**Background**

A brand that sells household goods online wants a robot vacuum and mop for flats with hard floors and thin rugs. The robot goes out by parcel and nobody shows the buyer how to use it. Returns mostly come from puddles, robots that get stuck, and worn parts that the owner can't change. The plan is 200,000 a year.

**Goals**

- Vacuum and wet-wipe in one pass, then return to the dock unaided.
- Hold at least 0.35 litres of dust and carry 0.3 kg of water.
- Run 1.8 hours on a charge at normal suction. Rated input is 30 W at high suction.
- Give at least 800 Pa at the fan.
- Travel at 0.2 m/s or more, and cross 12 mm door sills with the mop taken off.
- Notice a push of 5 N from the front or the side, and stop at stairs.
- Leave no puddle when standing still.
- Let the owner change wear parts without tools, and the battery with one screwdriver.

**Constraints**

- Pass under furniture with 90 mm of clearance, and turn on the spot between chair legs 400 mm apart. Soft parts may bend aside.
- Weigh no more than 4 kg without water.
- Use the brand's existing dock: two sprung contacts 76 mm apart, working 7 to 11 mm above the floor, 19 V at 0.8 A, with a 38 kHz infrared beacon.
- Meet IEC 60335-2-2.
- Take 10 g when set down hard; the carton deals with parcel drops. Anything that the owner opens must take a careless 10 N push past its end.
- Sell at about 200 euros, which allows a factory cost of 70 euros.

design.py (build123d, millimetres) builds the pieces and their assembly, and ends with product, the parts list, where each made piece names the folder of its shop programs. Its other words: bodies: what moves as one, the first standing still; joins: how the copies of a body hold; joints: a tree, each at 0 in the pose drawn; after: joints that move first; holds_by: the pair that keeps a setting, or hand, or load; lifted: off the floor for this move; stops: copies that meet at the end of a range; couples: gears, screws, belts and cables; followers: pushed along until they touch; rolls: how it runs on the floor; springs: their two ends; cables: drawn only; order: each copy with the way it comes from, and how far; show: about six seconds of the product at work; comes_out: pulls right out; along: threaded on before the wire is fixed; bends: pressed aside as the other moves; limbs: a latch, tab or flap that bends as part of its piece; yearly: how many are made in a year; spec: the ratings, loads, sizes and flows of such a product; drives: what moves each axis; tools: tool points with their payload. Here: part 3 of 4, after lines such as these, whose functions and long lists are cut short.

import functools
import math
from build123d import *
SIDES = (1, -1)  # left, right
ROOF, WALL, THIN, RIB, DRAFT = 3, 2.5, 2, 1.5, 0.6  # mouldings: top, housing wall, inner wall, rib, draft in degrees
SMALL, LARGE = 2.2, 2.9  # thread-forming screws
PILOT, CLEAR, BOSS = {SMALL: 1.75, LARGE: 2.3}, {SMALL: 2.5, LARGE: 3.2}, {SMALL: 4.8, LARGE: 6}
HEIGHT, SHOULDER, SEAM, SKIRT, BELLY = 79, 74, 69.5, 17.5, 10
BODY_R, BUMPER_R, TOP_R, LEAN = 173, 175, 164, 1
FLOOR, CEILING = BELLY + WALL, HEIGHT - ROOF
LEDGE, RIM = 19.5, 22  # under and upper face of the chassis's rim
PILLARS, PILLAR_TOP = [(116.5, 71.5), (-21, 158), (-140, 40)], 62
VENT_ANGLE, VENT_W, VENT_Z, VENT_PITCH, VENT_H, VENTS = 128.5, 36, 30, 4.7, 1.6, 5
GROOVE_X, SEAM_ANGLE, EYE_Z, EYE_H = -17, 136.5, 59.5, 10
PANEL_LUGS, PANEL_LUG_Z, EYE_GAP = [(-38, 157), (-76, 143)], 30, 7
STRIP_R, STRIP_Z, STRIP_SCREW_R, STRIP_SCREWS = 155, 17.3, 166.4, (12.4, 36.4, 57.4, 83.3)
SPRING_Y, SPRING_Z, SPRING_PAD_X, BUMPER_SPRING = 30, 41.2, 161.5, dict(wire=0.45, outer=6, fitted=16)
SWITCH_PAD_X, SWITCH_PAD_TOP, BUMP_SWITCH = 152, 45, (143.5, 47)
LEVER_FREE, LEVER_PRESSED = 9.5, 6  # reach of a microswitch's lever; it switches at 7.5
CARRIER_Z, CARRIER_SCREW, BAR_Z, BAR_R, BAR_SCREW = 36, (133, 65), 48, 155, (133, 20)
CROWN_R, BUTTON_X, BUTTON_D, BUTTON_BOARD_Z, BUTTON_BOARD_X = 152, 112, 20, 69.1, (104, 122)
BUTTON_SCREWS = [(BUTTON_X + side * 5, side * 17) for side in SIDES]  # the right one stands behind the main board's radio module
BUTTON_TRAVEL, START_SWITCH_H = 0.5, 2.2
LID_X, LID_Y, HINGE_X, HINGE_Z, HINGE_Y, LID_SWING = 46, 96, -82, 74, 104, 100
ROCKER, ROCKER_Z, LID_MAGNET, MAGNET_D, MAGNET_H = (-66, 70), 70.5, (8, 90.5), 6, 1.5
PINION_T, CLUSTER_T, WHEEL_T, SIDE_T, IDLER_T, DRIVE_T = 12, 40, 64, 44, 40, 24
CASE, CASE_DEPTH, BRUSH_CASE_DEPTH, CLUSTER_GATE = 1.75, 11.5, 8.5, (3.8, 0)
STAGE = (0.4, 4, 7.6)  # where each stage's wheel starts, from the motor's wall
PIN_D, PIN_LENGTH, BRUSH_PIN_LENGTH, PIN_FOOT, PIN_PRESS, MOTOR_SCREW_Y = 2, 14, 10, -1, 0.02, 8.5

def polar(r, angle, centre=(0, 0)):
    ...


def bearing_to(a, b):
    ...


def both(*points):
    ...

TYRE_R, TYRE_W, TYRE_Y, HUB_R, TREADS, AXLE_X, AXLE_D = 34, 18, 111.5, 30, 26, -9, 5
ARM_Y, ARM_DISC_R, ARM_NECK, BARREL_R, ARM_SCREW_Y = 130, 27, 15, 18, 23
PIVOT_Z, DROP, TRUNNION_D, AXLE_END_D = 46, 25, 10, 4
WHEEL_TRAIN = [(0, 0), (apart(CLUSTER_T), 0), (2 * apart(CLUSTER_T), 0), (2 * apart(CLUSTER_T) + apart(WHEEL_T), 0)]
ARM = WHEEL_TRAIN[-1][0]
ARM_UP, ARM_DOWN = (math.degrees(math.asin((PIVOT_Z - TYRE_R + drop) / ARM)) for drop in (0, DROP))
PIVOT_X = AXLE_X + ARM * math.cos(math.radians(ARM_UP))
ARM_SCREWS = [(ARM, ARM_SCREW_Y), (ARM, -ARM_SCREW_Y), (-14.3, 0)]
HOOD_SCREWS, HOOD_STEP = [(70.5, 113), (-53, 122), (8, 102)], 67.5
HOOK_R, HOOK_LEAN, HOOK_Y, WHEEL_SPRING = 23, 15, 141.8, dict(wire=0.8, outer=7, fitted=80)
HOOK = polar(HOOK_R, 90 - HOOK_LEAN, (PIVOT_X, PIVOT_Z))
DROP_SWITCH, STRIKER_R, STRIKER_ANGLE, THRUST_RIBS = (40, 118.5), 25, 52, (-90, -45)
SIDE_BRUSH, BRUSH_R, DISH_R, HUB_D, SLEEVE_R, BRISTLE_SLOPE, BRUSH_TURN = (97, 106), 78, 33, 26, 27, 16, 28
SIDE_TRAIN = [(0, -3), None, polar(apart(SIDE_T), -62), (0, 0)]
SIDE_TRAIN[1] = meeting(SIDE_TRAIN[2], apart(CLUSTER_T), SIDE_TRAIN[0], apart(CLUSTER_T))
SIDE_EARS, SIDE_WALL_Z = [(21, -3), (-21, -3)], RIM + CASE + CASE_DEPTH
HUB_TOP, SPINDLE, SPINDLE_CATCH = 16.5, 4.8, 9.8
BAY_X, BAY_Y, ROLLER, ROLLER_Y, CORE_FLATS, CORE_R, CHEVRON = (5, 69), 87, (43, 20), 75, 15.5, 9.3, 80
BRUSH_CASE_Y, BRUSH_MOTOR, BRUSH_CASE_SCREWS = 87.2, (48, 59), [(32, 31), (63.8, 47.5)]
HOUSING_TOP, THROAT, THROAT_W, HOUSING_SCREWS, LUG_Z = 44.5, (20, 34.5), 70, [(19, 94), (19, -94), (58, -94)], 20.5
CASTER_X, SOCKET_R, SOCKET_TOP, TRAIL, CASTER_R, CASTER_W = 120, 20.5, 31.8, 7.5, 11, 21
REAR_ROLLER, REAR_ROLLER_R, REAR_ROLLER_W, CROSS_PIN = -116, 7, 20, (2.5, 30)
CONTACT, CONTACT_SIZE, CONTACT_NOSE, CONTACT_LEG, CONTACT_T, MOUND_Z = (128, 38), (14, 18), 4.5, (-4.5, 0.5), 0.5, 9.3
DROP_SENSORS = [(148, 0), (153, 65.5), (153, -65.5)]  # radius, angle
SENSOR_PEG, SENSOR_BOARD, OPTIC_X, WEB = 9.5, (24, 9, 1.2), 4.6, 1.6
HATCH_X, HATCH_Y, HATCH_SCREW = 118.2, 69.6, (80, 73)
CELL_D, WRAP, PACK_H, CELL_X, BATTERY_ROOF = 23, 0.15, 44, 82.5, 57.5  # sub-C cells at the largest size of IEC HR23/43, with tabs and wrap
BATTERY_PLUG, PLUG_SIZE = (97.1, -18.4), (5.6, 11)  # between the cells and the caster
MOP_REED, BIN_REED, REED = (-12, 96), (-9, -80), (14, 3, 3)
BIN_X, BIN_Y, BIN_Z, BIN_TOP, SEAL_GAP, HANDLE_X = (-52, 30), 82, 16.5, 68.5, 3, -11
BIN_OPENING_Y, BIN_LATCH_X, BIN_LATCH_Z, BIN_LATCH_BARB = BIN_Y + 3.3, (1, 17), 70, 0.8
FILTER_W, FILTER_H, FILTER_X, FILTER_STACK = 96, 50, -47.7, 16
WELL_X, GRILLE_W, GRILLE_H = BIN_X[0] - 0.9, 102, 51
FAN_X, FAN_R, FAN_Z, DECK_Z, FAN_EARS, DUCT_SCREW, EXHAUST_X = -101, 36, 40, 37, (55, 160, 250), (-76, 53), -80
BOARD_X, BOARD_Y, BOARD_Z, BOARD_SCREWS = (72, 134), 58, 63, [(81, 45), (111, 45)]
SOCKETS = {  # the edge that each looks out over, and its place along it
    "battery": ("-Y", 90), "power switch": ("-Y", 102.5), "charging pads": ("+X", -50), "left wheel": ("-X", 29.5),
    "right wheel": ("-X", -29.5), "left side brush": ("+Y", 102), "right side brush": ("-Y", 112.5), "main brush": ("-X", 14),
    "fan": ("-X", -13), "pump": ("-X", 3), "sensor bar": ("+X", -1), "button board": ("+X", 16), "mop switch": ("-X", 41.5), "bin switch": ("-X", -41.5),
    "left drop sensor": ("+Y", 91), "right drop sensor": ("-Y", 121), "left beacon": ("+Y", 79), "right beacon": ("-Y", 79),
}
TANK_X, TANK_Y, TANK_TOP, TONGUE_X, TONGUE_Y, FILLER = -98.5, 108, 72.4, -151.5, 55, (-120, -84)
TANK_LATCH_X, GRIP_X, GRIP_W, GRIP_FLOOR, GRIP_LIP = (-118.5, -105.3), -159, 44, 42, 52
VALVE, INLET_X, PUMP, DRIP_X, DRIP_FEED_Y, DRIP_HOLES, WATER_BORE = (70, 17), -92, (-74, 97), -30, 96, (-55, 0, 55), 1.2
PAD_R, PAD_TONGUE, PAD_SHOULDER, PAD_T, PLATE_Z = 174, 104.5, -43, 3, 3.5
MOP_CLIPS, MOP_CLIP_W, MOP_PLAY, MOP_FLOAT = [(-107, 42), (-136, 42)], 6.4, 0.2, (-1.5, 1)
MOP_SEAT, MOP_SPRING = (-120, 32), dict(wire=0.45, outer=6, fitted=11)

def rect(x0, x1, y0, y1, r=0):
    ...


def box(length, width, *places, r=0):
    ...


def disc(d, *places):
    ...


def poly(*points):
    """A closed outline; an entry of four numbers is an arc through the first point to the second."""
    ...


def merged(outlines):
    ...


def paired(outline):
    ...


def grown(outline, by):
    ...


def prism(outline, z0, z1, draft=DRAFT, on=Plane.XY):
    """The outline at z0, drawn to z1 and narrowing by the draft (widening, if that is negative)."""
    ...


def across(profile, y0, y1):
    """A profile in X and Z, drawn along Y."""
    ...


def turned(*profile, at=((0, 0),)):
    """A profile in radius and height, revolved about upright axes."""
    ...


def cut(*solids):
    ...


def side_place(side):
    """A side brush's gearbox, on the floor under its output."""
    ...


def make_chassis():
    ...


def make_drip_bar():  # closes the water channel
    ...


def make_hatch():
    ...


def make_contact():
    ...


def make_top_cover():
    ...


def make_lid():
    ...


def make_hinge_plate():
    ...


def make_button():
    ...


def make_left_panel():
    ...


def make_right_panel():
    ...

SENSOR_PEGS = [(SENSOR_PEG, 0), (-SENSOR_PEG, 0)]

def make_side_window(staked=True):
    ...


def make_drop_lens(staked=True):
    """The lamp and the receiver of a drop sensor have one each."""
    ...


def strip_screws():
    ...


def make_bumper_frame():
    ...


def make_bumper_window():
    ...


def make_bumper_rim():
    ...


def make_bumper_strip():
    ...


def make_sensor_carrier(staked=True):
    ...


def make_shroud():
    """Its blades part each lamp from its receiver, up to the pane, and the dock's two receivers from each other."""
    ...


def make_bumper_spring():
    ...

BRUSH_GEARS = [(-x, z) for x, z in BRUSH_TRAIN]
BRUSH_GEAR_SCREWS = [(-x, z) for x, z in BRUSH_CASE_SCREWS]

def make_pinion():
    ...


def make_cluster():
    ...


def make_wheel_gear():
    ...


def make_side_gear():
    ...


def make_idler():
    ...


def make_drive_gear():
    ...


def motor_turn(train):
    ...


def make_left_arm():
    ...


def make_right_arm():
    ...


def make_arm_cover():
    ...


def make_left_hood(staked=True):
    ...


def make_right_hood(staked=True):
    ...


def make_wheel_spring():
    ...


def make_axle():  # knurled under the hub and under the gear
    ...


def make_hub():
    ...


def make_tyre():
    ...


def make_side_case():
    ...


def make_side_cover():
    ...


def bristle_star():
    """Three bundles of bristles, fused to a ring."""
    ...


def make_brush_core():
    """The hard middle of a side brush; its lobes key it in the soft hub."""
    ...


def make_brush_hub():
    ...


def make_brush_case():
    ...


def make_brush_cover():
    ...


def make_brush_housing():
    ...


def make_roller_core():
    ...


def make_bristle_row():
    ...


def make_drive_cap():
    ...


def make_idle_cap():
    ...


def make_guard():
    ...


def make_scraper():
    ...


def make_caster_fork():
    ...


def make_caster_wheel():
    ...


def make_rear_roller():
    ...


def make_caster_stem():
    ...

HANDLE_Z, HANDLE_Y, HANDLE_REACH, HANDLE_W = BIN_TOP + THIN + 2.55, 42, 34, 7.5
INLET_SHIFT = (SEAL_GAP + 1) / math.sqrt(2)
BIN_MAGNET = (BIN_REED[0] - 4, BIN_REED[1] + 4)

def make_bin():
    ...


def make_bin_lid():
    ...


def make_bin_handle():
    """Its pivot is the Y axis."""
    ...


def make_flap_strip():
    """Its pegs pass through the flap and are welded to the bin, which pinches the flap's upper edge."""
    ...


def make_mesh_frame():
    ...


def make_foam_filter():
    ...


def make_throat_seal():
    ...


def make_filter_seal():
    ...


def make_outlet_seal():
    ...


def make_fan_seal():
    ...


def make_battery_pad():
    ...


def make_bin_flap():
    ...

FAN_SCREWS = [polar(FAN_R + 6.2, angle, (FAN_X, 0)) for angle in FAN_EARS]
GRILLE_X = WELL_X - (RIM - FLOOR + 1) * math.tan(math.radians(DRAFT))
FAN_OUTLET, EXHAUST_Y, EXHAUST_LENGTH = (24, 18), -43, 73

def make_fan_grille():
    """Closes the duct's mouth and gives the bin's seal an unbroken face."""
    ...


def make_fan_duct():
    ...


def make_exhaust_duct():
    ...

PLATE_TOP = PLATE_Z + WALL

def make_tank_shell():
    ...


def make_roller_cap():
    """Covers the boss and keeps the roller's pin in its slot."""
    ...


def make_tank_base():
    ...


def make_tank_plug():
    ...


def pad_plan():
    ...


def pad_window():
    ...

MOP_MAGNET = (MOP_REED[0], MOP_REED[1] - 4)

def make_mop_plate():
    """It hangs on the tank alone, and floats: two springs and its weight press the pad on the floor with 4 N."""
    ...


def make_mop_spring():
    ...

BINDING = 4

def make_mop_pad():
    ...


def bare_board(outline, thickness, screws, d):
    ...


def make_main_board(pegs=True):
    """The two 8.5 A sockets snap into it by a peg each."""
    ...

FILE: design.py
def make_sensor_bar():
    return bare_board(disc(2 * BAR_R) & rect(127, 170, -66, 66), 1.6, both(BAR_SCREW), 2.7)


def make_button_board():
    return bare_board(rect(*BUTTON_BOARD_X, -23, 23, 2), 1.6, BUTTON_SCREWS, 2.7)


def make_sensor_board():
    return bare_board(box(*SENSOR_BOARD[:2], r=1), SENSOR_BOARD[2], SENSOR_PEGS, 2)


def make_beacon_board():
    return bare_board(box(*SENSOR_BOARD[:2], r=1), SENSOR_BOARD[2], SENSOR_PEGS, 2)


# Bought parts


def solid_of(*solids, less=()):
    with BuildPart() as part:
        add(list(solids))
        if less:
            cut(*less)
    return part.part


def rod(d, z0, z1, *places):
    return prism(disc(d, *places), z0, z1, 0)


def sleeve(bore, outer, length):
    return solid_of(rod(outer, 0, length), less=[rod(bore, 0, length)])


def pan_screw(d, length, head, high, point):
    body = turned((0, -length), (d / 2 - point / 2 if point > 1 else d * 0.38, -length), (d / 2, point - length), (d / 2, 0), (head / 2, 0), (head / 2, high * 0.55), (head * 0.32, high), (0, high))
    return solid_of(body, less=[prism(box(head * 0.5, head * 0.11) + box(head * 0.11, head * 0.5), high, high * 0.4, 0)])


def tapping(d, length):
    return pan_screw(d, length, 1.9 * d, 0.83 * d, 0.8 * d)


def dowel(d, length):
    return solid_of(turned((0, 0), (0.4 * d, 0), (d / 2, 0.1 * d), (d / 2, length - 0.1 * d), (0.4 * d, length), (0, length)))


MOTOR_THREADS = [{"male": False, "d": 2, "pitch": 0.4, "from": [0, side * MOTOR_SCREW_Y, 0], "to": [0, side * MOTOR_SCREW_Y, -3.5]} for side in SIDES]
FLAT_MOTOR, LONG_MOTOR = (32, 19.5), (28, 38)

def motor(d, length, encoder=False):
    """Its shaft points along +Z from the mounting face."""
    can = turned((0, -length), (d / 2 - 0.8, -length), (d / 2, 0.8 - length), (d / 2, -0.8), (d / 2 - 0.8, 0), (3.1, 0), (3.1, 1.5), (0, 1.5))
    tags = prism(box(0.5, 2, (-10, 0), (10, 0)), -length, -length - 2.7, 0)
    board = [rod(29, -length - 1.5, -length - 2.7), prism(box(4, 9, (-11.5, 0)), -length - 2.7, -length - 5, 0)] * encoder
    return solid_of(can, tags, rod(8, -length, -length - 1.5), *board, less=[rod(2.08, -length - 6, 2), rod(2, 0, -3.5, (0, MOTOR_SCREW_Y), (0, -MOTOR_SCREW_Y))])


def motor_shaft(length, encoder=False):
    return solid_of(rod(PIN_D, -length - (5 if encoder else 1), CASE + 3.7), *[rod(12, -length - 3, -length - 5)] * encoder)


def blower():
    width, height = FAN_OUTLET
    outlet = lambda inset: across(box(width - 2 * inset, height - 2 * inset, (EXHAUST_X - FAN_X, 1 + height / 2), r=1), 0, EXHAUST_Y - 3)
    ears = [(x - FAN_X, y) for x, y in FAN_SCREWS]
    shell = turned((0, 0), (FAN_R - 2, 0), (FAN_R, 2), (FAN_R, 18), (FAN_R - 2, 20), (17, 20), (16, 27), (0, 27))
    return solid_of(shell, outlet(0), prism(merged([Rot(0, 0, angle) * box(16, 8, (FAN_R + 2, 0), r=3.9) for angle in FAN_EARS]), 0, 2, 0),
                    less=[rod(2 * FAN_R - 3, 1.5, 18.5), outlet(1.5), rod(30, 0, 2), rod(3.08, 18, 25), rod(CLEAR[SMALL], 0, 2, *ears)])


def impeller():
    vanes = merged([Rot(0, 0, 40 * k) * Pos(21, 0) * Rot(0, 0, 40) * box(18, 1) for k in range(9)])
    return solid_of(rod(60, 16.3, 17.8), prism(vanes, 5, 16.3, 0), rod(10, 10, 16.3), rod(3, 17.8, 24.9))


PUMP_H, PUMP_PORT = 31, 4.5


def pump():
    ports = [(-PUMP_PORT, 0), (PUMP_PORT, 0)]
    return solid_of(rod(20.1, 0, 19), rod(19, 19, PUMP_H), rod(2.9, PUMP_H, PUMP_H + 6, *ports), prism(box(4, 0.5, *both((10.5, 2.5))), 15, 17, 0), less=[rod(12.4, 2, 15.2), rod(1.58, 15, 20), rod(12, 19.5, 23.5), rod(WATER_BORE, 27, PUMP_H + 6, *ports), prism(box(2 * PUMP_PORT, 1.2), 27, 28.2, 0)])


def pump_crank():
    return solid_of(rod(12, 2.1, 15.1), rod(1.5, 15, 20), rod(8, 19.6, 23.4, (1.2, 0)))


def water_tube(start, end, top, bend=7):
    """An arch of 2 x 4 tube between two upright nipples."""
    with BuildPart() as tube:
        with BuildLine() as way:
            FilletPolyline(start, (*start[:2], top), (*end[:2], top), end, radius=bend)
        with BuildSketch(Plane(start)):
            Circle(2)
            Circle(1, mode=Mode.SUBTRACT)
        sweep(path=way.line)
    return tube.part


def battery():
    cells = both(*[(CELL_X, CELL_D * (k + 0.5)) for k in range(3)], *[(CELL_X + CELL_D, CELL_D * (k + 1.5)) for k in range(2)])
    wrap = rect(CELL_X - 10, CELL_X + 10, -2.5 * CELL_D, 2.5 * CELL_D) + paired(rect(CELL_X, CELL_X + CELL_D, 1.5 * CELL_D - 6, 3 * CELL_D - 1) + rect(CELL_X, CELL_X + CELL_D + 6, 1.5 * CELL_D, 2.5 * CELL_D))
    return solid_of(prism(merged([disc(CELL_D + 2 * WRAP, *cells), wrap]), 0, PACK_H, 0))


def reed_switch():
    return solid_of(prism(box(*REED[:2], r=0.5), 0, REED[2], 0))


def tank_valve():
    """Its nozzle comes in along +Z."""
    return solid_of(turned((2.1, 0), (4, 0), (4, 0.8), (3.2, 0.8), (3.2, 3.3), (3.8, 3.3), (3.8, 3.8), (2.8, 5), (1.55, 5), (1.55, 0.8)))


def microswitch():
    return solid_of(prism(box(6.5, 12.8), -2.9, 2.9, 0), prism(box(3, 0.9, (-4.7, -5), (-4.7, 5)), -0.2, 0.2, 0), less=[rod(2, -3, 3, (0, -3.25), (0, 3.25)), switch_lever(LEVER_PRESSED)])


def switch_lever(reach):
    return solid_of(prism(poly((-1.5, -5.6), (3.9, -5.6), (reach, 18.5), (reach - 0.3, 18.5), (3.62, -5.3), (-1.5, -5.3)), -2, 2, 0))


def start_switch():
    return solid_of(prism(box(6, 6), 0, START_SWITCH_H, 0), less=[rod(3.6, 1.2 - BUTTON_TRAVEL, START_SWITCH_H)])


def rocker_switch():
    return solid_of(prism(box(19, 12.7), -11, 0, 0), prism(box(21, 15), 0, 2, 0), across(poly((-8.3, 2), (8.3, 2), (8.3, 5.1), (-8.3, 3)), -5, 5), prism(box(0.8, 4.8, (-3.5, 0), (3.5, 0)), -17.1, -11, 0))


def pleated_filter():
    pleats = [(-FILTER_W / 2 + 2 + (FILTER_W - 4) * k / 36, 1.5 + 6.5 * (k % 2)) for k in range(37)]
    media = across(poly(*pleats, *[(x, z + 1) for x, z in pleats[::-1]]), 1 - FILTER_H / 2, FILTER_H / 2 - 1)
    return solid_of(prism(box(FILTER_W, FILTER_H - 0.3, r=1) - box(FILTER_W - 5, FILTER_H - 5), 0, 10, 0), media)


def magnet():
    r = MAGNET_D / 2
    return solid_of(turned((0, 0), (r - 0.15, 0), (r, 0.15), (r, MAGNET_H - 0.15), (r - 0.15, MAGNET_H), (0, MAGNET_H)))


def battery_socket():
    """It drops into the well's roof from above, and its flange takes the pull of unplugging."""
    width, length = PLUG_SIZE
    return solid_of(prism(box(width + 0.04, length + 0.04), 1.2, -10, 0), prism(box(width + 2, length + 2), 1.2, THIN, 0), less=[prism(box(width - 1.5, length - 1.5), -3, -10, 0)])


def battery_plug():
    width, length = PLUG_SIZE
    return solid_of(prism(box(width - 1.46, length - 1.46), -3.1, -10, 0), prism(box(width - 0.6, length - 1), -10, -16, 0))


def e_clip():
    return solid_of(rod(7, 0, 0.6), less=[rod(3.2, 0, 0.6), prism(poly((0, 1.3), (0, -1.3), (1, -1.3), (4, -1.9), (4, 1.9), (1, 1.3)), 0, 0.6, 0)])


def binding(outline, by):
    inner, outer = sorted((outline, grown(outline, by)), key=lambda each: each.area)
    return solid_of(prism(outer - inner, 0, PAD_T + 0.4, 0))


# Where the pieces stand


def upright(places, z):
    return [Location((*place, z)) for place in places]


def inverted(places, z):
    return [Location((*place, z), (180, 0, 0)) for place in places]


def facing(origin, z_dir, x_dir):
    return Plane(origin, x_dir=x_dir, z_dir=z_dir).location


def within(frames, *spots):
    return [frame * spot for frame in frames for spot in spots]


def gear_places(frame, centres, stages, levels, last=0):
    """The gears of a train from the motor on, each turned so that its teeth meet the next one's gaps."""
    turns = [last]
    for (driving, driven), here, there in zip(stages[::-1], centres[-2::-1], centres[:0:-1]):
        way = bearing_to(there, here)
        turns.insert(0, way + 180 + 180 / driving - (turns[0] - way) * driven / driving)
    return [frame * Pos(*centre, level) * Rot(0, 0, turn) for centre, level, turn in zip(centres, levels, turns)]


FIRST_STAGES = [(PINION_T, CLUSTER_T)] * 2
WHEEL_STAGES, SIDE_STAGES = FIRST_STAGES + [(PINION_T, WHEEL_T)], FIRST_STAGES + [(PINION_T, SIDE_T)]
BRUSH_STAGES = [(PINION_T, CLUSTER_T), (PINION_T, IDLER_T), (IDLER_T, DRIVE_T)]
ARMS = [facing((PIVOT_X, side * (ARM_Y + CASE), PIVOT_Z), (0, side, 0), (AXLE_X - PIVOT_X, 0, TYRE_R - PIVOT_Z)) for side in SIDES]
SIDE_BOXES = [side_place(side) * Pos(0, 0, SIDE_WALL_Z) * Rot(0, 180, 0) for side in SIDES]
BRUSH_BOX = facing((0, BRUSH_CASE_Y + CASE, 0), (0, 1, 0), (-1, 0, 0))
GEARBOXES = [(frame, WHEEL_TRAIN) for frame in ARMS] + [(frame, SIDE_TRAIN) for frame in SIDE_BOXES] + [(BRUSH_BOX, BRUSH_GEARS)]
TRAINS = ([gear_places(frame, WHEEL_TRAIN, WHEEL_STAGES, (0.3, *STAGE)) for frame in ARMS]
          + [gear_places(frame, SIDE_TRAIN, SIDE_STAGES, (0.3, *STAGE), -side * BRUSH_TURN) for frame, side in zip(SIDE_BOXES, SIDES)]
          + [gear_places(BRUSH_BOX, BRUSH_GEARS, BRUSH_STAGES, (0.3, STAGE[0], STAGE[1], STAGE[1]))])
MOTORS = [frame * Pos(*train[0], -CASE) * Rot(0, 0, motor_turn(train)) for frame, train in GEARBOXES]
WHEELS = within(ARMS, Pos(ARM, 0, TYRE_Y - ARM_Y - CASE))
BRUSHES = [Location((SIDE_BRUSH[0], side * SIDE_BRUSH[1], 0), (0, 0, side * BRUSH_TURN)) for side in SIDES]
ROLLER_PLACE = Location((ROLLER[0], 0, ROLLER[1]), (-90, 0, 0))
IDLE_END = ROLLER_PLACE * Pos(0, 0, -ROLLER_Y - 1.3) * Rot(0, 180, 0)
LENSES = [Rot(0, 0, angle) * Pos(r, 0, RIM) * Rot(0, 0, 90) for r, angle in DROP_SENSORS]
EYES = [facing((*polar(BODY_R - 4.5, side * VENT_ANGLE), EYE_Z), (*polar(1, side * VENT_ANGLE), 0), (*polar(1, side * VENT_ANGLE + 90), 0)) for side in SIDES]
BUMP_SWITCHES = [Location((BUMP_SWITCH[0], side * BUMP_SWITCH[1], CARRIER_Z + THIN + 2.9), (90 - 90 * side, 0, 0)) for side in SIDES]
DROP_SWITCHES = [Location((DROP_SWITCH[0], side * DROP_SWITCH[1], HOOD_STEP + 2.9), (90 - 90 * side, 0, 0)) for side in SIDES]
REEDS = [Location((*MOP_REED, FLOOR), (0, 0, 90)), Location((*BIN_REED, FLOOR))]
SPRING_REAR, SPRING_BACK = HOOK[0] - WHEEL_SPRING["fitted"], SPRING_PAD_X - BUMPER_SPRING["fitted"]
FILTERS = facing((FILTER_X, 0, BIN_Z + THIN + FILTER_H / 2), (1, 0, 0), (0, 1, 0))
FINE_FILTER = FILTERS * Rot(-DRAFT, 0, 0)  # parallel to the wall that it seals against
BIN_BACK = Pos(BIN_X[0], 0, BIN_TOP) * Rot(0, -DRAFT, 0)
on_slope = lambda x, offset: facing((x, 0, x + THROAT[1] - THROAT[0] + offset * math.sqrt(2)), (-1, 0, 1), (0, 1, 0))
FLAP = on_slope(THROAT[0] - INLET_SHIFT, SEAL_GAP + THIN) * Pos(0, -1.5, 0) * Rot(0, 0, 180)
TUBE_TOP, PUMP_TOP = 58, FLOOR + PUMP_H + 0.5
INLET_TUBE = (INLET_X, VALVE[0], RIM + 0.5), (PUMP[0] - PUMP_PORT, PUMP[1], PUMP_TOP)
FEED_TUBE = (PUMP[0] + PUMP_PORT, PUMP[1], PUMP_TOP), (DRIP_X, DRIP_FEED_Y, BIN_Z + 0.5)
TAPES = [(-10, 0), (-75, 95), (-75, -95), (-154, 0)]

if __name__ == "__main__":
    here = Location()
    small, medium, large = tapping(SMALL, 6.5), tapping(SMALL, 9.5), tapping(LARGE, 9.5)
    drop_lens, sensor_board, side_window, contact_pad, hinge_plate = make_drop_lens(), make_sensor_board(), make_side_window(), make_contact(), make_hinge_plate()
    pinion, cluster, wheel_gear, side_gear = make_pinion(), make_cluster(), make_wheel_gear(), make_side_gear()
    arm_cover, axle, hub, tyre, wheel_spring, bumper_spring = make_arm_cover(), make_axle(), make_hub(), make_tyre(), make_wheel_spring(), make_bumper_spring()
    side_case, side_cover, brush_hub, brush_core, bristle_row = make_side_case(), make_side_cover(), make_brush_hub(), make_brush_core(), make_bristle_row()
    beacon_board, mop_spring = make_beacon_board(), make_mop_spring()
    wheel_motor, wheel_rotor, side_motor, side_rotor = motor(*FLAT_MOTOR, True), motor_shaft(FLAT_MOTOR[1], True), motor(*FLAT_MOTOR), motor_shaft(FLAT_MOTOR[1])
    motor_screw, switch, cross_pin = pan_screw(2, 4, 4, 1.6, 0.24), microswitch(), dowel(*CROSS_PIN)
    assembly = Compound(children=[
        here * make_chassis(),  # Chassis-1
        here * make_top_cover(),  # Top cover-1
        *[place * large for place in inverted(both(*PILLARS), PILLAR_TOP - WALL)],  # Cover screw
        here * make_lid(),  # Lid-1
        *[facing((HINGE_X, side * (LID_Y - 6.8), HINGE_Z), (0, side, 0), (1, 0, 0)) * dowel(3, 20) for side in SIDES],  # Hinge pin
        *[place * magnet() for place in upright(both(LID_MAGNET), CEILING + 0.1) + inverted(both(LID_MAGNET), CEILING - 0.1) + upright([BIN_MAGNET], BIN_Z + 0.1) + inverted([MOP_MAGNET], BELLY - MOP_FLOAT[1] - 0.1)],  # Magnet
        *[place * reed_switch() for place in REEDS],  # Reed switch
        *[place * hinge_plate for place in upright(both((HINGE_X, HINGE_Y)), HINGE_Z - 1.6 - THIN)],  # Hinge plate
        *[place * small for place in inverted(both((HINGE_X - 5.5, HINGE_Y), (HINGE_X + 5.5, HINGE_Y)), HINGE_Z - 1.6 - THIN)],  # Hinge screw
        Location((BUTTON_X, 0, CEILING)) * make_button(),  # Button-1
        Location((0, 0, BUTTON_BOARD_Z)) * make_button_board(),  # Button board-1
        Location((BUTTON_X, 0, BUTTON_BOARD_Z + 1.6)) * start_switch(),  # Start switch-1
        Location((BUTTON_X, 0, BUTTON_BOARD_Z + 1.6)) * solid_of(rod(3.5, 1.2, 3.1)),  # Start plunger-1
        *[place * small for place in inverted(BUTTON_SCREWS, BUTTON_BOARD_Z)],  # Button board screw
        Location((*ROCKER, ROCKER_Z), (0, 0, 90)) * rocker_switch(),  # Power switch-1
        here * make_left_panel(),  # Left panel-1
        here * make_right_panel(),  # Right panel-1
        *[place * large for place in upright(both(*PANEL_LUGS), PANEL_LUG_Z + WALL - 0.02)],  # Panel screw
        *[place * side_window for place in EYES],  # Side window
        *[place * beacon_board for place in within(EYES, Pos(0, 0, -EYE_GAP) * Rot(180, 0, 0))],  # Beacon board
        *[place * drop_lens for place in within(LENSES, here, Rot(0, 0, 180))],  # Drop lens
        *[place * sensor_board for place in within(LENSES, Pos(0, 0, 3))],  # Sensor board
        here * make_bumper_frame(),  # Bumper frame-1
        here * make_bumper_window(),  # Bumper window-1
        here * make_bumper_rim(),  # Bumper rim-1
        here * make_bumper_strip(),  # Bumper strip-1
        *[place * small for place in inverted(strip_screws(), STRIP_Z + 0.8)],  # Strip screw
        *[Location((SPRING_BACK, side * SPRING_Y, SPRING_Z), (0, 90, 0)) * bumper_spring for side in SIDES],  # Bumper spring
        here * make_sensor_carrier(),  # Sensor carrier-1
        *[place * large for place in upright(both(CARRIER_SCREW), CARRIER_Z + THIN)],  # Carrier screw
        *[place * switch for place in BUMP_SWITCHES],  # Bumper switch
        *[place * switch_lever(SWITCH_PAD_X - BUMP_SWITCH[0]) for place in BUMP_SWITCHES],  # Bumper switch lever
        Location((0, 0, BAR_Z)) * make_sensor_bar(),  # Sensor bar-1
        here * make_shroud(),  # Sensor shroud-1
        *[place * medium for place in upright(both(BAR_SCREW), BAR_Z + 1.6 + THIN)],  # Sensor bar screw
        Location((0, 0, BOARD_Z)) * make_main_board(),  # Main board-1
        *[place * small for place in upright(both(*BOARD_SCREWS), BOARD_Z + 1.6)],  # Main board screw
        Location((0, 0, FLOOR)) * battery(),  # Battery-1
        Location((CELL_X, 0, BATTERY_ROOF - 1.5), (0, 0, 90)) * make_battery_pad(),  # Battery pad-1
        Location((*BATTERY_PLUG, BATTERY_ROOF)) * battery_socket(),  # Battery socket-1
        Location((*BATTERY_PLUG, BATTERY_ROOF)) * battery_plug(),  # Battery plug-1
        here * make_hatch(),  # Battery hatch-1
        *[place * small for place in inverted(both(HATCH_SCREW), BELLY + THIN)],  # Hatch screw
        *[place * contact_pad for place in upright(both(CONTACT), MOUND_Z - CONTACT_T)],  # Charging pad
        Location((CASTER_X, 0, 0)) * make_caster_fork(),  # Caster fork-1
        Location((CASTER_X, 0, 2 * CASTER_R + 1.5)) * make_caster_stem(),  # Caster stem-1
        Location((CASTER_X, 0, SOCKET_TOP - 0.85)) * sleeve(4.3, 9, 0.8),  # Caster washer-1
        Location((CASTER_X, 0, SOCKET_TOP + 11.125)) * e_clip(),  # Caster clip-1
        Location((CASTER_X - TRAIL, 0, CASTER_R), (90, 0, 0)) * make_caster_wheel(),  # Caster wheel-1
        Location((REAR_ROLLER, 0, REAR_ROLLER_R), (90, 0, 0)) * make_rear_roller(),  # Rear roller-1
        *[Location((x, CROSS_PIN[1] / 2, z), (90, 0, 0)) * cross_pin for x, z in ((CASTER_X - TRAIL, CASTER_R), (REAR_ROLLER, REAR_ROLLER_R))],  # Cross pin
        ARMS[0] * make_left_arm(),  # Left arm-1
        ARMS[1] * make_right_arm(),  # Right arm-1
        *[place * arm_cover for place in ARMS],  # Arm cover
        *[place * small for place in within(ARMS, *upright(ARM_SCREWS, CASE_DEPTH + CASE))],  # Arm screw
        *[place * sleeve(AXLE_D + 0.06, 8, 3) for place in within(ARMS, Pos(ARM, 0, 0.2))],  # Axle bush
        *[place * sleeve(AXLE_END_D + 0.06, 8, 3) for place in within(ARMS, Pos(ARM, 0, CASE_DEPTH))],  # Cover bush
        *[place * hub for place in WHEELS],  # Wheel hub
        *[place * tyre for place in WHEELS],  # Tyre
        *[place * axle for place in within(WHEELS, Pos(0, 0, WALL))],  # Axle
        here * make_left_hood(),  # Left hood-1
        here * make_right_hood(),  # Right hood-1
        *[place * large for place in upright(both(*HOOD_SCREWS), PIVOT_Z + WALL)],  # Hood screw
        *[facing((SPRING_REAR, side * HOOK_Y, HOOK[1]), (1, 0, 0), (0, 1, 0)) * wheel_spring for side in SIDES],  # Wheel spring
        *[place * switch for place in DROP_SWITCHES],  # Wheel switch
        *[place * switch_lever(LEVER_FREE) for place in DROP_SWITCHES],  # Wheel switch lever
        *[place * wheel_motor for place in MOTORS[:2]],  # Wheel motor
        *[place * wheel_rotor for place in MOTORS[:2]],  # Wheel motor shaft
        *[place * side_motor for place in MOTORS[2:4]],  # Side motor
        *[place * side_rotor for place in MOTORS[2:4]],  # Side motor shaft
        MOTORS[4] * motor(*LONG_MOTOR),  # Brush motor-1
        MOTORS[4] * motor_shaft(LONG_MOTOR[1]),  # Brush motor shaft-1
        *[place * motor_screw for place in within(MOTORS, *upright(both((0, MOTOR_SCREW_Y)), CASE))],  # Motor screw
        *[train[0] * pinion for train in TRAINS],  # Pinion
        *[place * cluster for place in [place for train in TRAINS for place in train[1:3]][:-1]],  # Cluster gear
        *[frame * Pos(*centre, PIN_FOOT) * dowel(PIN_D, PIN_LENGTH) for frame, train in GEARBOXES[:4] for centre in train[1:3]],  # Gear pin
        *[train[3] * wheel_gear for train in TRAINS[:2]],  # Wheel gear
        TRAINS[2][3] * side_gear,  # Green side gear-1
        TRAINS[3][3] * side_gear,  # Red side gear-1
        *[place * side_case for place in SIDE_BOXES],  # Side gear case
        *[place * side_cover for place in SIDE_BOXES],  # Side gear cover
        *[place * medium for place in within(SIDE_BOXES, *inverted(SIDE_EARS, -CASE))],  # Side gear screw
        *[place * sleeve(7.1, 11.5, 1.2) for place in within(BRUSHES, Pos(0, 0, HUB_TOP + 0.05))],  # Felt washer
        *[place * brush_hub for place in BRUSHES],  # Side brush hub
        BRUSHES[0] * brush_core,  # Green brush core-1
        BRUSHES[1] * brush_core,  # Red brush core-1
        *[place * bristle_star() for place in BRUSHES],  # Side bristles
        here * make_brush_housing(),  # Brush housing-1
        *[place * large for place in upright(HOUSING_SCREWS, LUG_Z + THIN)],  # Housing screw
        BRUSH_BOX * make_brush_case(),  # Brush gear case-1
        BRUSH_BOX * make_brush_cover(),  # Brush gear cover-1
        *[BRUSH_BOX * place * tapping(SMALL, 19) for place in upright(BRUSH_GEAR_SCREWS, BRUSH_CASE_DEPTH + CASE)],  # Brush gear screw
        *[BRUSH_BOX * place * dowel(PIN_D, BRUSH_PIN_LENGTH) for place in upright(BRUSH_GEARS[1:3], PIN_FOOT)],  # Brush gear pin
        TRAINS[4][2] * make_idler(),  # Idler gear-1
        TRAINS[4][3] * make_drive_gear(),  # Drive gear-1
        ROLLER_PLACE * make_roller_core(),  # Roller core-1
        *[ROLLER_PLACE * Rot(0, 0, 90 * k) * bristle_row for k in range(4)],  # Bristle row
        ROLLER_PLACE * Pos(0, 0, ROLLER_Y) * make_drive_cap(),  # Drive cap-1
        IDLE_END * make_idle_cap(),  # Idle cap-1
        IDLE_END * Pos(0, 0, -4.3) * sleeve(5.75, 10, 4),  # Roller bearing outer-1
        IDLE_END * Pos(0, 0, -4.3) * sleeve(3, 5.2, 4),  # Roller bearing inner-1
        here * make_guard(),  # Brush guard-1
        here * make_scraper(),  # Scraper-1
        on_slope(THROAT[0], 0) * make_throat_seal(),  # Throat seal-1
        here * make_bin(),  # Dust bin-1
        here * make_bin_lid(),  # Bin lid-1
        Location((HANDLE_X, 0, HANDLE_Z), (0, 0, 180)) * make_bin_handle(),  # Bin handle-1
        *[facing((HANDLE_X, side * (HANDLE_Y - 4.3), HANDLE_Z), (0, side, 0), (1, 0, 0)) * dowel(PIN_D, 12) for side in SIDES],  # Handle pin
        FLAP * make_bin_flap(),  # Bin flap-1
        FLAP * make_flap_strip(),  # Flap strip-1
        FINE_FILTER * pleated_filter(),  # Fine filter-1
        FINE_FILTER * Rot(0, 180, 0) * make_filter_seal(),  # Filter seal-1
        FILTERS * Pos(0, 0, 10) * make_foam_filter(),  # Foam filter-1
        FILTERS * Pos(0, 0, FILTER_STACK - THIN) * make_mesh_frame(),  # Mesh frame-1
        FILTERS * Pos(0, 0, FILTER_STACK) * solid_of(prism(box(FILTER_W - 8, FILTER_H - 6.4), 0, 0.2, 0)),  # Mesh-1
        BIN_BACK * facing((0, 0, -25), (-1, 0, 0), (0, 1, 0)) * make_outlet_seal(),  # Outlet seal-1
        here * make_fan_duct(),  # Fan duct-1
        Pos(GRILLE_X, 0, RIM + 0.03) * Rot(0, -DRAFT, 0) * facing((0, 0, GRILLE_H / 2), (-1, 0, 0), (0, 1, 0)) * make_fan_grille(),  # Fan grille-1
        *[place * large for place in upright(both(DUCT_SCREW), RIM + 8 + THIN)],  # Duct screw
        Location((FAN_X, 0, DECK_Z)) * make_fan_seal(),  # Fan seal-1
        *[place * sleeve(2.5, 7, FAN_Z - DECK_Z) for place in upright(FAN_SCREWS, DECK_Z)],  # Fan mount
        Location((FAN_X, 0, FAN_Z)) * blower(),  # Blower-1
        Location((FAN_X, 0, FAN_Z)) * impeller(),  # Impeller-1
        *[place * medium for place in upright(FAN_SCREWS, FAN_Z + 2)],  # Fan screw
        facing((EXHAUST_X, EXHAUST_Y, FAN_Z + 1 + FAN_OUTLET[1] / 2), (0, -1, 0), (1, 0, 0)) * make_exhaust_duct(),  # Exhaust duct-1
        Location((*PUMP, FLOOR + 1)) * sleeve(19.5, 23.5, 10),  # Pump boot-1
        Location((*PUMP, FLOOR)) * pump(),  # Pump-1
        Location((*PUMP, FLOOR)) * pump_crank(),  # Pump crank-1
        here * water_tube(*INLET_TUBE, TUBE_TOP),  # Inlet tube-1
        here * water_tube(*FEED_TUBE, TUBE_TOP),  # Feed tube-1
        here * make_drip_bar(),  # Drip bar-1
        here * make_tank_shell(),  # Tank shell-1
        here * make_tank_base(),  # Tank base-1
        here * make_roller_cap(),  # Roller cap-1
        Location((*FILLER, TANK_TOP - 2.5)) * make_tank_plug(),  # Tank plug-1
        Location((TANK_X - 0.1, *VALVE), (0, -90, 0)) * tank_valve(),  # Tank valve-1
        here * make_mop_plate(),  # Mop plate-1
        *[place * mop_spring for place in upright(both(MOP_SEAT), PLATE_TOP)],  # Mop spring
        *[place * solid_of(prism(box(12, 80), 0, PLATE_Z - PAD_T, 0)) for place in upright(TAPES, PAD_T)],  # Hook tape
        here * make_mop_pad(),  # Mop pad-1
        here * binding(pad_plan(), -BINDING),  # Pad binding-1
        here * binding(pad_window(), BINDING),  # Window binding-1
    ])


# Wiring
#
# Rail       Source                                                      Voltage       Current
# battery    ten NiMH cells, through a 6.3 A fuse and the power switch   12 V (10-15)  1.65 A at normal suction (1.8 h), 2.5 A at high, 6.2 A with every drive at its limit
# dock       the dock's pads, through a diode                            19 V          0.8 A
# charge     step-down stage and shunt, from the dock to the battery     to 15 V       0.8 A; the controller holds and ends it, and the pack's own cut-out opens at 65 C
# logic      step-down converter, from the dock or the battery           3.3 V         0.35 A; it shuts down below 9 V, which spares the cells
#
# Load                            Driver or input                                     Lead
# battery, power switch           8.5 A sockets                                       0.75 mm2; push-on receptacles and a service loop at the switch
# wheel motors and Hall encoders  one DRV8870 bridge each, limited to 0.7 A; inputs   five cores to each motor's socket
# main brush                      a DRV8870 bridge, limited to 3 A; a 3 A socket      a pair
# side brushes, pump              one AO3400A each, with diode; shunts tell a jam     a pair each
# fan                             switched 12 V, a speed command and a speed signal   four cores
# wheel switches                  inputs; past 22 mm of drop, either stops all drives a pair each, from the wheel's socket
# mop and bin reed switches       inputs; no pump without mop, no fan without bin     a pair each
# bumper switches, front drop     inputs, by way of the sensor bar                    a pair each; four cores
# sensor bar, button board        inputs and lamps on the logic rail                  flat leads of fourteen and four cores, the second with a service loop
# side drop sensors               analogue inputs; all lamps are switched together    four cores each
# beacon boards                   inputs from the dock's rear receivers               three cores each
# The power switch cuts the battery from every drive. No motor has a brake.


def lead(d, colour, *points, end="frame"):
    """A lead through those points; at each it runs parallel to the line between its neighbours."""
    points = [Vector(point) for point in points]
    ways = [(after - before).normalized() for before, after in zip([points[0], *points[:-1]], [*points[1:], points[-1]])]
    bodies = ["frame"] * (len(points) - 1) + [end]
    return {"d": d, "finish": f"{colour} rubber", "through": [[body, [round(v, 2) for v in point], [round(v, 3) for v in way]] for body, point, way in zip(bodies, points, ways)]}


def pair(way, *tails, d=1.2):
    """A red and a black wire side by side, each with its own end."""
    return [lead(d, colour, *[Vector(point) + Vector(1, 1, 1) * side * 0.37 * d for point in way], *tail) for side, colour, tail in zip(SIDES, ("red", "black"), tails)]


def loom(d, *points):
    """A supply pair, and a sleeve of signal cores beside it."""
    *way, end = points
    return [*pair(way, *[[Vector(end) + Vector(0, side * 0.5 * d, 0)] for side in SIDES], d=d), lead(d, "grey", *[Vector(point) + Vector(0.6, -0.6, 0) * d for point in way], end)]


def plug(name, out=4):
    """The mouth of a socket on the main board, and a point on the lead that leaves it."""
    mouth, at = SOCKETS[name]
    way, z = 1 if mouth[0] == "+" else -1, BOARD_Z + 3.6
    return [(BOARD_X[way > 0] + way * step, at, z) if mouth[1] == "X" else (at, way * (BOARD_Y + step), z) for step in (0, out)]


def on_side(side, *points):
    return [(x, side * y, z) for x, y, z in points]


def ends(place, *tails):
    return [[(place * Pos(*point)).position for point in tail] for tail in tails]


def motor_tags(place, length):
    return ends(place, *[[(side * 8, 0, -length - 8), (side * 10, 0, -length - 2.7)] for side in SIDES])


def switch_tags(place):
    return ends(place, *[[(-10, side * 4.5, 0), (-6.2, side * 5, 0)] for side in SIDES])


BAR_TOP, LEG_Z = BAR_Z + 1.6 + 2.9, MOUND_Z + 2.2 + CONTACT_T
PACK_LEAD = [(*BATTERY_PLUG, BATTERY_ROOF - 16), (96.8, -16.5, 32), (95.6, -8, 21.5), (95.2, 0, 19), (95.6, 8, 21.5), (96.8, 16.5, 32), (97, 19, 43)]  # long enough to draw the pack out
BOARD_LEAD = [(*BATTERY_PLUG, BATTERY_ROOF + THIN), (97, -22, 61), (96.6, -29, 61.2), (96.4, -46, 61.2), (96.2, -60, 61.2), (94.5, -69, 62.5), (91, -71, 67), (90, -64, 67.5)]
cables = [
    *pair(PACK_LEAD, *[[(CELL_X + 10, 23, 49 + side)] for side in SIDES], d=1.7),
    lead(1, "yellow", *[Vector(point) + (0, 1.4, -1.4) for point in PACK_LEAD], (CELL_X + 10, 23, 46)),
    *pair(BOARD_LEAD, *[[Vector(plug("battery")[0]) + (side * 3, 0, 0)] for side in SIDES], d=1.7),
    lead(1, "yellow", *[Vector(point) + (1.2, -1.2, -0.3) for point in BOARD_LEAD], plug("battery")[0]),

    *pair([*plug("power switch"), (98, -72, 70), (84, -74, 71), (70, -62, 71), (66.5, -35, 71), (66.5, 35, 71), (66, 88, 71), (62, 100, 71), (50, 103, 71), (20, 102, 70.5), (-10, 93, 68), (-48, 92, 66), (-59, 89, 60),
           (-60, 81, 45), (-61, 77, 31), (-68, 68, 26), (-79, 66, 28), (-83, 69, 38), (-76, 71, 45)],
          *[[(ROCKER[0] - 2, ROCKER[1] - side * 3.5, 48), (ROCKER[0], ROCKER[1] - side * 3.5, ROCKER_Z - 17.1)] for side in SIDES], d=1.7),
    *pair([*plug("charging pads"), (141, -54, 66), (138, -62, 64), (129, -63, 63), (124, -60, 57), (123.5, -58, 48), (123.5, -55, 36)], [(124.5, -47, 22), (CONTACT[0] - 2, -CONTACT[1] - 6, LEG_Z)],
          [(123.5, -47, 28), (123.5, -34, 32), (123, -21, 38), (114, -8, 38.5), (114, 8, 38.5), (123, 21, 38), (124.5, 30, 28), (CONTACT[0] - 2, CONTACT[1] - 6, LEG_Z)]),
    *pair([*plug("main brush", 3), (65, 17, 62), (58, 26, 59), (50, 33, 59)], *motor_tags(MOTORS[4], LONG_MOTOR[1]), d=1.4),
    *pair([*plug("left side brush"), (101, 74, 67), (99, 88, 68)], *motor_tags(MOTORS[2], FLAT_MOTOR[1])),
    *pair([*plug("right side brush"), (107, -74, 67), (101, -88, 67)], *motor_tags(MOTORS[3], FLAT_MOTOR[1])[::-1]),  # red and black change tags, so the two brushes turn against each other
    *pair([*plug("pump", 3), (65.5, 10, 67.5), (66, 45, 67.5), (66, 88, 67.5), (61, 101, 67), (50, 103, 67), (20, 102.5, 66), (-36, 102.5, 62), (-51, 101, 46), (-54, 98, 34)],
          *[[(PUMP[0] + 12.5, PUMP[1] + side * 2.5, FLOOR + 16)] for side in SIDES]),
    *loom(1.2, *plug("fan", 3), (64, -20, 65), (56, -32, 65), (46, -60, 64), (41, -86, 66), (26, -95, 67), (-48, -95, 67), (-66, -86, 66), (-80, -50, 66), (-90, -25, 65), (FAN_X + 7, -14.8, FAN_Z + 24)),
    *loom(0.8, *plug("sensor bar", 3), (141.5, -0.5, 64), (141.5, 0, 58), (140, 0, BAR_TOP + 1.3)),
    *loom(0.8, *plug("button board", 3), (141, 21, 67), (142, 36, 67.5), (137, 56, 68), (133, 68, 69), (127, 68, 71), (127, 55, 71.5), (128.5, 30, 71.5), (128, 13, 72), (BUTTON_BOARD_X[1], 9, BUTTON_BOARD_Z + 3.1)),
    *loom(0.8, (131.5, 0, BAR_TOP), (130, 0, 57), (125, 1.5, 57.5), (122.5, 5, 52), (125, 6, 45.5), (134, 3, 44.8), (144, 0.5, 43.5), (DROP_SENSORS[0][0], 0, CARRIER_Z + 1), (DROP_SENSORS[0][0], 0, RIM + 7.1)),
    *pair([*plug("mop switch", 2), (68, 46, 62), (68, 62, 60.5), (69, 90, 58), (62, 102, 56), (30, 102.5, 58), (4, 103, 57), (-9, 104, 42), (-12, 105, 20)], *ends(REEDS[0], *[[(REED[0] / 2, side, 1.5)] for side in SIDES]), d=0.8),
    *pair([*plug("bin switch", 2), (66, -46, 66), (52, -66, 61), (42, -88, 60), (22, -94, 54), (6, -92, 36), (3, -85, 17), (1, -80, 14.5)], *ends(REEDS[1], *[[(REED[0] / 2, side, 1.5)] for side in SIDES]), d=0.8),
]
for k, (hand, side) in enumerate((("left", 1), ("right", -1))):
    drop_way = [(88, 70, 66), (79, 88, 60)] if side > 0 else [(124.5, 69, 67), (121, 80, 68), (104, 83, 71), (88, 85, 66), (79, 92, 59)]
    cables += [
        lead(2.6, "black", *plug(f"{hand} wheel", 2), *on_side(side, (65.5, 38, 63.5), (65.5, 60, 63), (66, 88, 63), (67.5, 99, 60), (60, 102, 53)), (MOTORS[k] * Pos(-12.5, 0, -FLAT_MOTOR[1] - 5.3)).position, end=f"{hand} arm"),
        *pair([*plug(f"{hand} wheel", 1.5), *on_side(side, (68.8, 38, 68.5), (69.5, 62, 68.5), (70, 98, 69), (62, 108, 70), (40, 108, 70.5), (29, 108, 70.5), (26, 113, 70.5))], *switch_tags(DROP_SWITCHES[k]), d=1),
        *pair(on_side(side, (131, 40, BAR_TOP), (129, 41, 56), (124, 43, 55), (122.5, 46, 48), (125, 47, 42)), *switch_tags(BUMP_SWITCHES[k]), d=1),
        *loom(0.8, *plug(f"{hand} drop sensor"), *on_side(side, *drop_way, (77.5, 108, 52), (75, 124, 46), (69, 135, 41), (64.5, 138.7, 35)), (LENSES[k + 1] * Pos(0, 0, 7.1)).position),
        *loom(0.8, *plug(f"{hand} beacon"), *on_side(side, (77, 80, 64.5), (72, 97, 64.5), (61, 103, 63.8), (30, 103, 63.5), (10, 99, 69), (-44, 100, 69), (-66, 104, 65), (-80, 110, 65), (-91, 114.5, 64)), (EYES[k] * Pos(0, 0, -EYE_GAP - 4.1)).position),
    ]


# The product

UP, DOWN, AHEAD, BEHIND, LEFT, RIGHT = (0, 0, 1), (0, 0, -1), (1, 0, 0), (-1, 0, 0), (0, 1, 0), (0, -1, 0)
HANDS, OUTBOARD = ("left", "right"), (LEFT, RIGHT)
WHITE, BLACK, GREY, DARK, NATURAL = "#f6f6f7 plastic", "#1d1d20 plastic", "#4a4a4d plastic", "#060607 plastic", "#efece0 plastic"
GREEN, RED = "#9fc41e plastic", "#c21f3a plastic"
POM = "acetal (POM)"


def copies(name, first, last=None):
    """Copies first to last of a piece; with one number, from the first on."""
    return [f"{name}-{k}" for k in (range(first, last + 1) if last else range(1, first + 1))]


def made(material, finish, *names, **more):
    return {name: {"folder": name.lower().replace(" ", "_"), "material": material, "finish": finish, **more} for name in names}


def bought(what, *names, **more):
    return {name: {"bought": what, **more} for name in names}


def unit(what, fixed, moving, material, finish, grams, **more):
    return {**bought(what, fixed, material=material, finish=finish, grams=grams[0], **more), **bought(what, moving, material=material, finish=finish, grams=grams[1])}


def put(names, way=None, travel=100, **more):
    return {"put": [names] if isinstance(names, str) else list(names), **({"from": way, "travel": travel} if way else {}), **more}


def group(name, *steps):
    return {"group": name, "steps": list(steps)}


def hinge(name, on, at, axis, **more):
    return {"name": name, "type": "hinge", "on": on, "moves": name, "at": list(at), "axis": axis, **more}


def latch(name, piece, corners, at, axis, swing):
    """An arm that bends as part of its piece; corners: two opposite ones of the box round it."""
    return {"name": name, "of": piece, "box": [[pick(both_ends) for both_ends in zip(*corners)] for pick in (min, max)], "at": list(at), "axis": axis, "range": [0, swing]}


def joined(how, piece, *others):
    return [[other, piece, how] for other in others]


# Each geared drive: its joint, what carries it, its axis, its stages, its motor and its gears from the motor on.
GEARED = [
    *[(f"{hand} wheel", f"{hand} arm", LEFT, WHEEL_STAGES, "Wheel motor", k + 1, [*copies("Cluster gear", 2 * k + 1, 2 * k + 2), f"Wheel gear-{k + 1}"]) for k, hand in enumerate(HANDS)],
    *[(f"{hand} brush", "frame", UP, SIDE_STAGES, "Side motor", k + 1, [*copies("Cluster gear", 2 * k + 5, 2 * k + 6), f"{colour} side gear-1"]) for k, (hand, colour) in enumerate(zip(HANDS, ("Green", "Red")))],
    ("main brush", "frame", LEFT, BRUSH_STAGES, "Brush motor", 1, ["Cluster gear-9", "Idler gear-1", "Drive gear-1"]),
]
RATINGS = [(0.13, 0.55, 455)] * 2 + [(0.04, 0.15, 900)] * 2 + [(0.045, 0.25, 7200)]  # N m, peak N m, degrees a second
BRUSH_CORES = ["Green brush core-1", "Red brush core-1"]
OUTPUTS = [
    *[[f"Wheel hub-{k}", f"Tyre-{k}", f"Axle-{k}"] for k in (1, 2)],
    *[[f"Side brush hub-{k}", BRUSH_CORES[k - 1], f"Felt washer-{k}", f"Side bristles-{k}"] for k in (1, 2)],
    ["Roller core-1", "Drive cap-1", "Roller bearing outer-1", *copies("Bristle row", 4)],
]
bodies, joints, couples, drives, joins = {"frame": ["Chassis-1"]}, [], [], [], []
for k, hand in enumerate(HANDS, 1):
    arm, hood = f"{hand.title()} arm-1", f"{hand.title()} hood-1"
    bodies[f"{hand} arm"] = [arm, f"Arm cover-{k}", f"Wheel motor-{k}", f"Axle bush-{k}", f"Cover bush-{k}", *copies("Arm screw", 3 * k - 2, 3 * k), *(name for part in ("Gear pin", "Motor screw") for name in copies(part, 2 * k - 1, 2 * k))]
    joints.append(hinge(f"{hand} arm", "frame", ARMS[k - 1].position, RIGHT, range=[0, ARM_DOWN - ARM_UP], lifted=True))
    joins += (joined("press", arm, f"Axle bush-{k}", *copies("Gear pin", 2 * k - 1, 2 * k)) + joined("press", f"Arm cover-{k}", f"Cover bush-{k}")
              + joined("press", f"Axle-{k}", f"Wheel hub-{k}", f"Wheel gear-{k}") + joined("overmould", f"Wheel hub-{k}", f"Tyre-{k}") + joined("stake", hood, f"Wheel switch-{k}")
              + joined("press", f"Side gear case-{k}", *copies("Gear pin", 2 * k + 3, 2 * k + 4)) + joined("snap", GEARED[k + 1][6][2], BRUSH_CORES[k - 1])
              + joined("overmould", f"Side bristles-{k}", f"Side brush hub-{k}") + joined("overmould", BRUSH_CORES[k - 1], f"Side brush hub-{k}")
              + joined("glue", f"{hand.title()} panel-1", f"Side window-{k}") + joined("stake", f"Side window-{k}", f"Beacon board-{k}"))
for k, ((name, on, axis, stages, motor_name, number, gears), places, (rated, peak, speed)) in enumerate(zip(GEARED, TRAINS, RATINGS)):
    shafts, gears = [f"{name} rotor", f"{name} first gear", f"{name} second gear", name], [f"Pinion-{k + 1}", *gears]
    bodies.update({shaft: [gear] for shaft, gear in zip(shafts, gears)})
    bodies[shafts[0]].append(f"{motor_name} shaft-{number}")
    bodies[name] += OUTPUTS[k]
    joints += [hinge(shaft, on, place.position, axis) for shaft, place in zip(shafts, places)]
    couples += [{"follows": shafts[n], "drive": shafts[n + 1], "ratio": -stages[n][1] / stages[n][0], "between": gears[n:n + 2]} for n in (2, 1, 0)]
    drives.append({"joint": name, "by": [f"{motor_name}-{number}", f"{motor_name} shaft-{number}"], "rated": rated, "peak": peak, "speed": speed})
    joins += joined("press", f"{motor_name} shaft-{number}", gears[0])


TANK_LATCHES = [latch(f"{hand} tank latch", "Tank shell-1", on_side(side, (TANK_LATCH_X[0] + 0.3, TONGUE_Y - 5, RIM - 1), (TANK_X - 3, TONGUE_Y - 0.2, RIM + 3.5)), (TANK_LATCH_X[0] + 0.3, side * (TONGUE_Y - 2), RIM + 1), (0, 0, side), 4) for hand, side in zip(HANDS, SIDES)]
BIN_LATCHES = [latch(f"{hand} bin latch", "Bin lid-1", on_side(side, (BIN_LATCH_X[0] + 0.3, BIN_Y + 0.8, BIN_TOP - 5), (BIN_LATCH_X[1] + 1, BIN_Y + 5, BIN_TOP + 3)), (BIN_LATCH_X[0] + 0.3, side * (BIN_Y + 2.1), BIN_TOP), (0, 0, -side), 4.5) for hand, side in zip(HANDS, SIDES)]
MOP_LATCHES = [latch(f"{hand} {end} mop clip", "Mop plate-1", on_side(side, (x - 4, y - 2, PLATE_TOP + 0.3), (x + 4, y + 2, LEDGE)), (x, side * (y - 0.5), PLATE_TOP + 0.3), (side, 0, 0), 6)
               for end, (x, y) in zip(("front", "rear"), MOP_CLIPS) for hand, side in zip(HANDS, SIDES)]
FLAP_SWING = 60


def motor_steps(k, away):
    """A motor comes from behind its wall; its screws and pinion from inside the gearbox."""
    _, _, _, _, name, number, _ = GEARED[k]
    back = [-v for v in away]
    return [put([f"{name}-{number}", f"{name} shaft-{number}"], back, 40), put(copies("Motor screw", 2 * k + 1, 2 * k + 2), away, 25), put(f"Pinion-{k + 1}", away, 25)]


def wheel_module(k):
    hand, out, inboard = HANDS[k - 1], OUTBOARD[k - 1], OUTBOARD[2 - k]
    return [
        group(f"{hand} wheel", put(f"Wheel hub-{k}"), put(f"Tyre-{k}", in_place="poured"), put(f"Axle-{k}", inboard, 45)),  # the tyre is injection-moulded over the hub
        group(f"{hand} arm cover", put(f"Arm cover-{k}"), put(f"Cover bush-{k}", inboard, 15)),
        group(f"{hand} module", put(f"{hand.title()} arm-1"), put(f"Axle bush-{k}", out, 20), put(copies("Gear pin", 2 * k - 1, 2 * k), out, 25), *motor_steps(k - 1, out), put(f"@{hand} wheel", inboard, 50),
              *[put(gear, out, 25) for gear in GEARED[k - 1][6]], put(f"@{hand} arm cover", out, 20), put(copies("Arm screw", 3 * k - 2, 3 * k), out, 15)),
        group(f"{hand} hood", put(f"{hand.title()} hood-1"), put([f"Wheel switch-{k}", f"Wheel switch lever-{k}"], UP, 20)),
        put(f"@{hand} module", UP), put(f"@{hand} hood", UP, 60),
    ]


def side_drive(k):
    hand = HANDS[k - 1]
    return [
        group(f"{hand} side motor", put(f"Side gear cover-{k}"), *motor_steps(k + 1, DOWN)),
        group(f"{hand} side drive", put(f"Side gear case-{k}"), put(copies("Gear pin", 2 * k + 3, 2 * k + 4), UP, 25), *[put(gear, UP, 30) for gear in GEARED[k + 1][6][::-1]], put(f"@{hand} side motor", UP, 25)),
        put(f"@{hand} side drive", UP, 70),
    ]


def side_wall(k):
    hand, out = HANDS[k - 1], (*polar(1, SIDES[k - 1] * VENT_ANGLE), 0)
    return [group(f"{hand} wall", put(f"{hand.title()} panel-1"), put(f"Side window-{k}", out, 15), put(f"Beacon board-{k}", [-v for v in out], 15)), put(f"@{hand} wall", out, 60)]


order = [
    put("Chassis-1"), put("Drip bar-1", DOWN, 20), put(copies("Charging pad", 2), DOWN, 20), put("Battery socket-1", UP, 20), put(copies("Reed switch", 2), UP, 65),
    *[step for k in (1, 2, 3) for step in (group(f"drop sensor {k}", put(f"Sensor board-{k}"), put(copies("Drop lens", 2 * k - 1, 2 * k), DOWN, 15)), put(f"@drop sensor {k}", UP, 70))],
    group("caster", put("Caster fork-1"), put("Caster stem-1", DOWN, 45), group("caster roll", put("Caster wheel-1"), put("Cross pin-1", LEFT, 35)), put("@caster roll", DOWN, 30), put("Caster washer-1", UP, 20)),
    put("@caster", DOWN, 50), put("Caster clip-1", path=[[-6, 0, 0], [0, 0, 40]]),
    *wheel_module(1), *wheel_module(2), put(copies("Hood screw", 6), UP, 40),
    put(copies("Wheel spring", 2), UP, 20),
    *side_drive(1), *side_drive(2), put(copies("Side gear screw", 4), UP, 45),
    group("brush gearbox", put("Brush gear case-1"), put(copies("Brush gear pin", 2), LEFT, 20), *motor_steps(4, LEFT), *[put(gear, LEFT, 20) for gear in GEARED[4][6]], put("Brush gear cover-1", LEFT, 15)),
    group("brush module", put("Brush housing-1"), put("Throat seal-1", (-1, 0, 1), 20), put("@brush gearbox", LEFT, 60), put(copies("Brush gear screw", 2), LEFT, 25)),
    put("@brush module", UP, 80), put(copies("Housing screw", 3), UP, 70),
    group("plenum", put("Fan duct-1"), put("Fan grille-1", AHEAD, 15)), put("@plenum", UP, 60), put(copies("Duct screw", 2), UP, 55), put(["Fan seal-1", *copies("Fan mount", 3)], UP, 45),
    group("fan", put(["Blower-1", "Impeller-1"]), put("Exhaust duct-1", RIGHT, 15)), put("@fan", UP, 45), put(copies("Fan screw", 3), UP, 45),
    group("water pump", put(["Pump-1", "Pump crank-1"]), put("Pump boot-1", DOWN, 15)), put("@water pump", UP, 70), put(["Inlet tube-1", "Feed tube-1"], UP, 65),
    group("sensor carrier", put("Sensor carrier-1"), put([*copies("Bumper switch", 2), *copies("Bumper switch lever", 2)], UP, 20), put(copies("Bumper spring", 2), UP, 20)),
    put("@sensor carrier", UP, 45), put(copies("Carrier screw", 2), UP, 45), put("Sensor bar-1", UP, 35), put("Sensor shroud-1", UP, 25), put(copies("Sensor bar screw", 2), UP, 35),
    put("Main board-1", UP, 20), put(copies("Main board screw", 4), UP, 20),
    *side_wall(1), *side_wall(2), put(copies("Panel screw", 4), UP, 55),
    group("bin top", put("Bin lid-1"), put("Bin handle-1", UP, 15), put("Handle pin-1", LEFT, 55), put("Handle pin-2", RIGHT, 55)),
    group("strainer", put("Mesh frame-1"), put("Mesh-1", AHEAD, 10)), group("inlet flap", put("Flap strip-1"), put("Bin flap-1", (1, 0, -1), 10)),
    group("bin", put("Dust bin-1"), put("Magnet-5", DOWN, 10), put("@inlet flap", path=[[-3, 0, 3], [0, 0, 45]]), put("Outlet seal-1", BEHIND, 15), put("Filter seal-1", path=[[3, 0, 0], [0, 0, 55]]), put("Fine filter-1", UP, 55), put("Foam filter-1", UP, 55), put("@strainer", UP, 55), put("@bin top", UP, 15)),
    put("@bin", UP, 70),
    group("button board", put("Button board-1"), put(["Start switch-1", "Start plunger-1"], UP, 10)),
    group("flap", put("Lid-1"), put(copies("Magnet", 2), DOWN, 10)),
    group("top", put("Top cover-1"), put("Power switch-1", UP, 30), put(copies("Magnet", 3, 4), UP, 10), put("@flap", UP, 20), put("Hinge pin-1", path=[[0, 22, 0], [0, 0, -25]]), put("Hinge pin-2", path=[[0, -22, 0], [0, 0, -25]]),
          put(copies("Hinge plate", 2), DOWN, 25), put(copies("Hinge screw", 4), DOWN, 25), put("Button-1", DOWN, 30), put("@button board", DOWN, 25), put(copies("Button board screw", 2), DOWN, 25)),
    put("@top", UP, 40), put(copies("Cover screw", 6), DOWN, 75),
    group("bumper", put("Bumper frame-1"), put("Bumper window-1", UP, 50), put("Bumper rim-1", UP, 20)), put("@bumper", AHEAD, 190), put("Bumper strip-1", DOWN, 30), put(copies("Strip screw", 8), DOWN, 30),
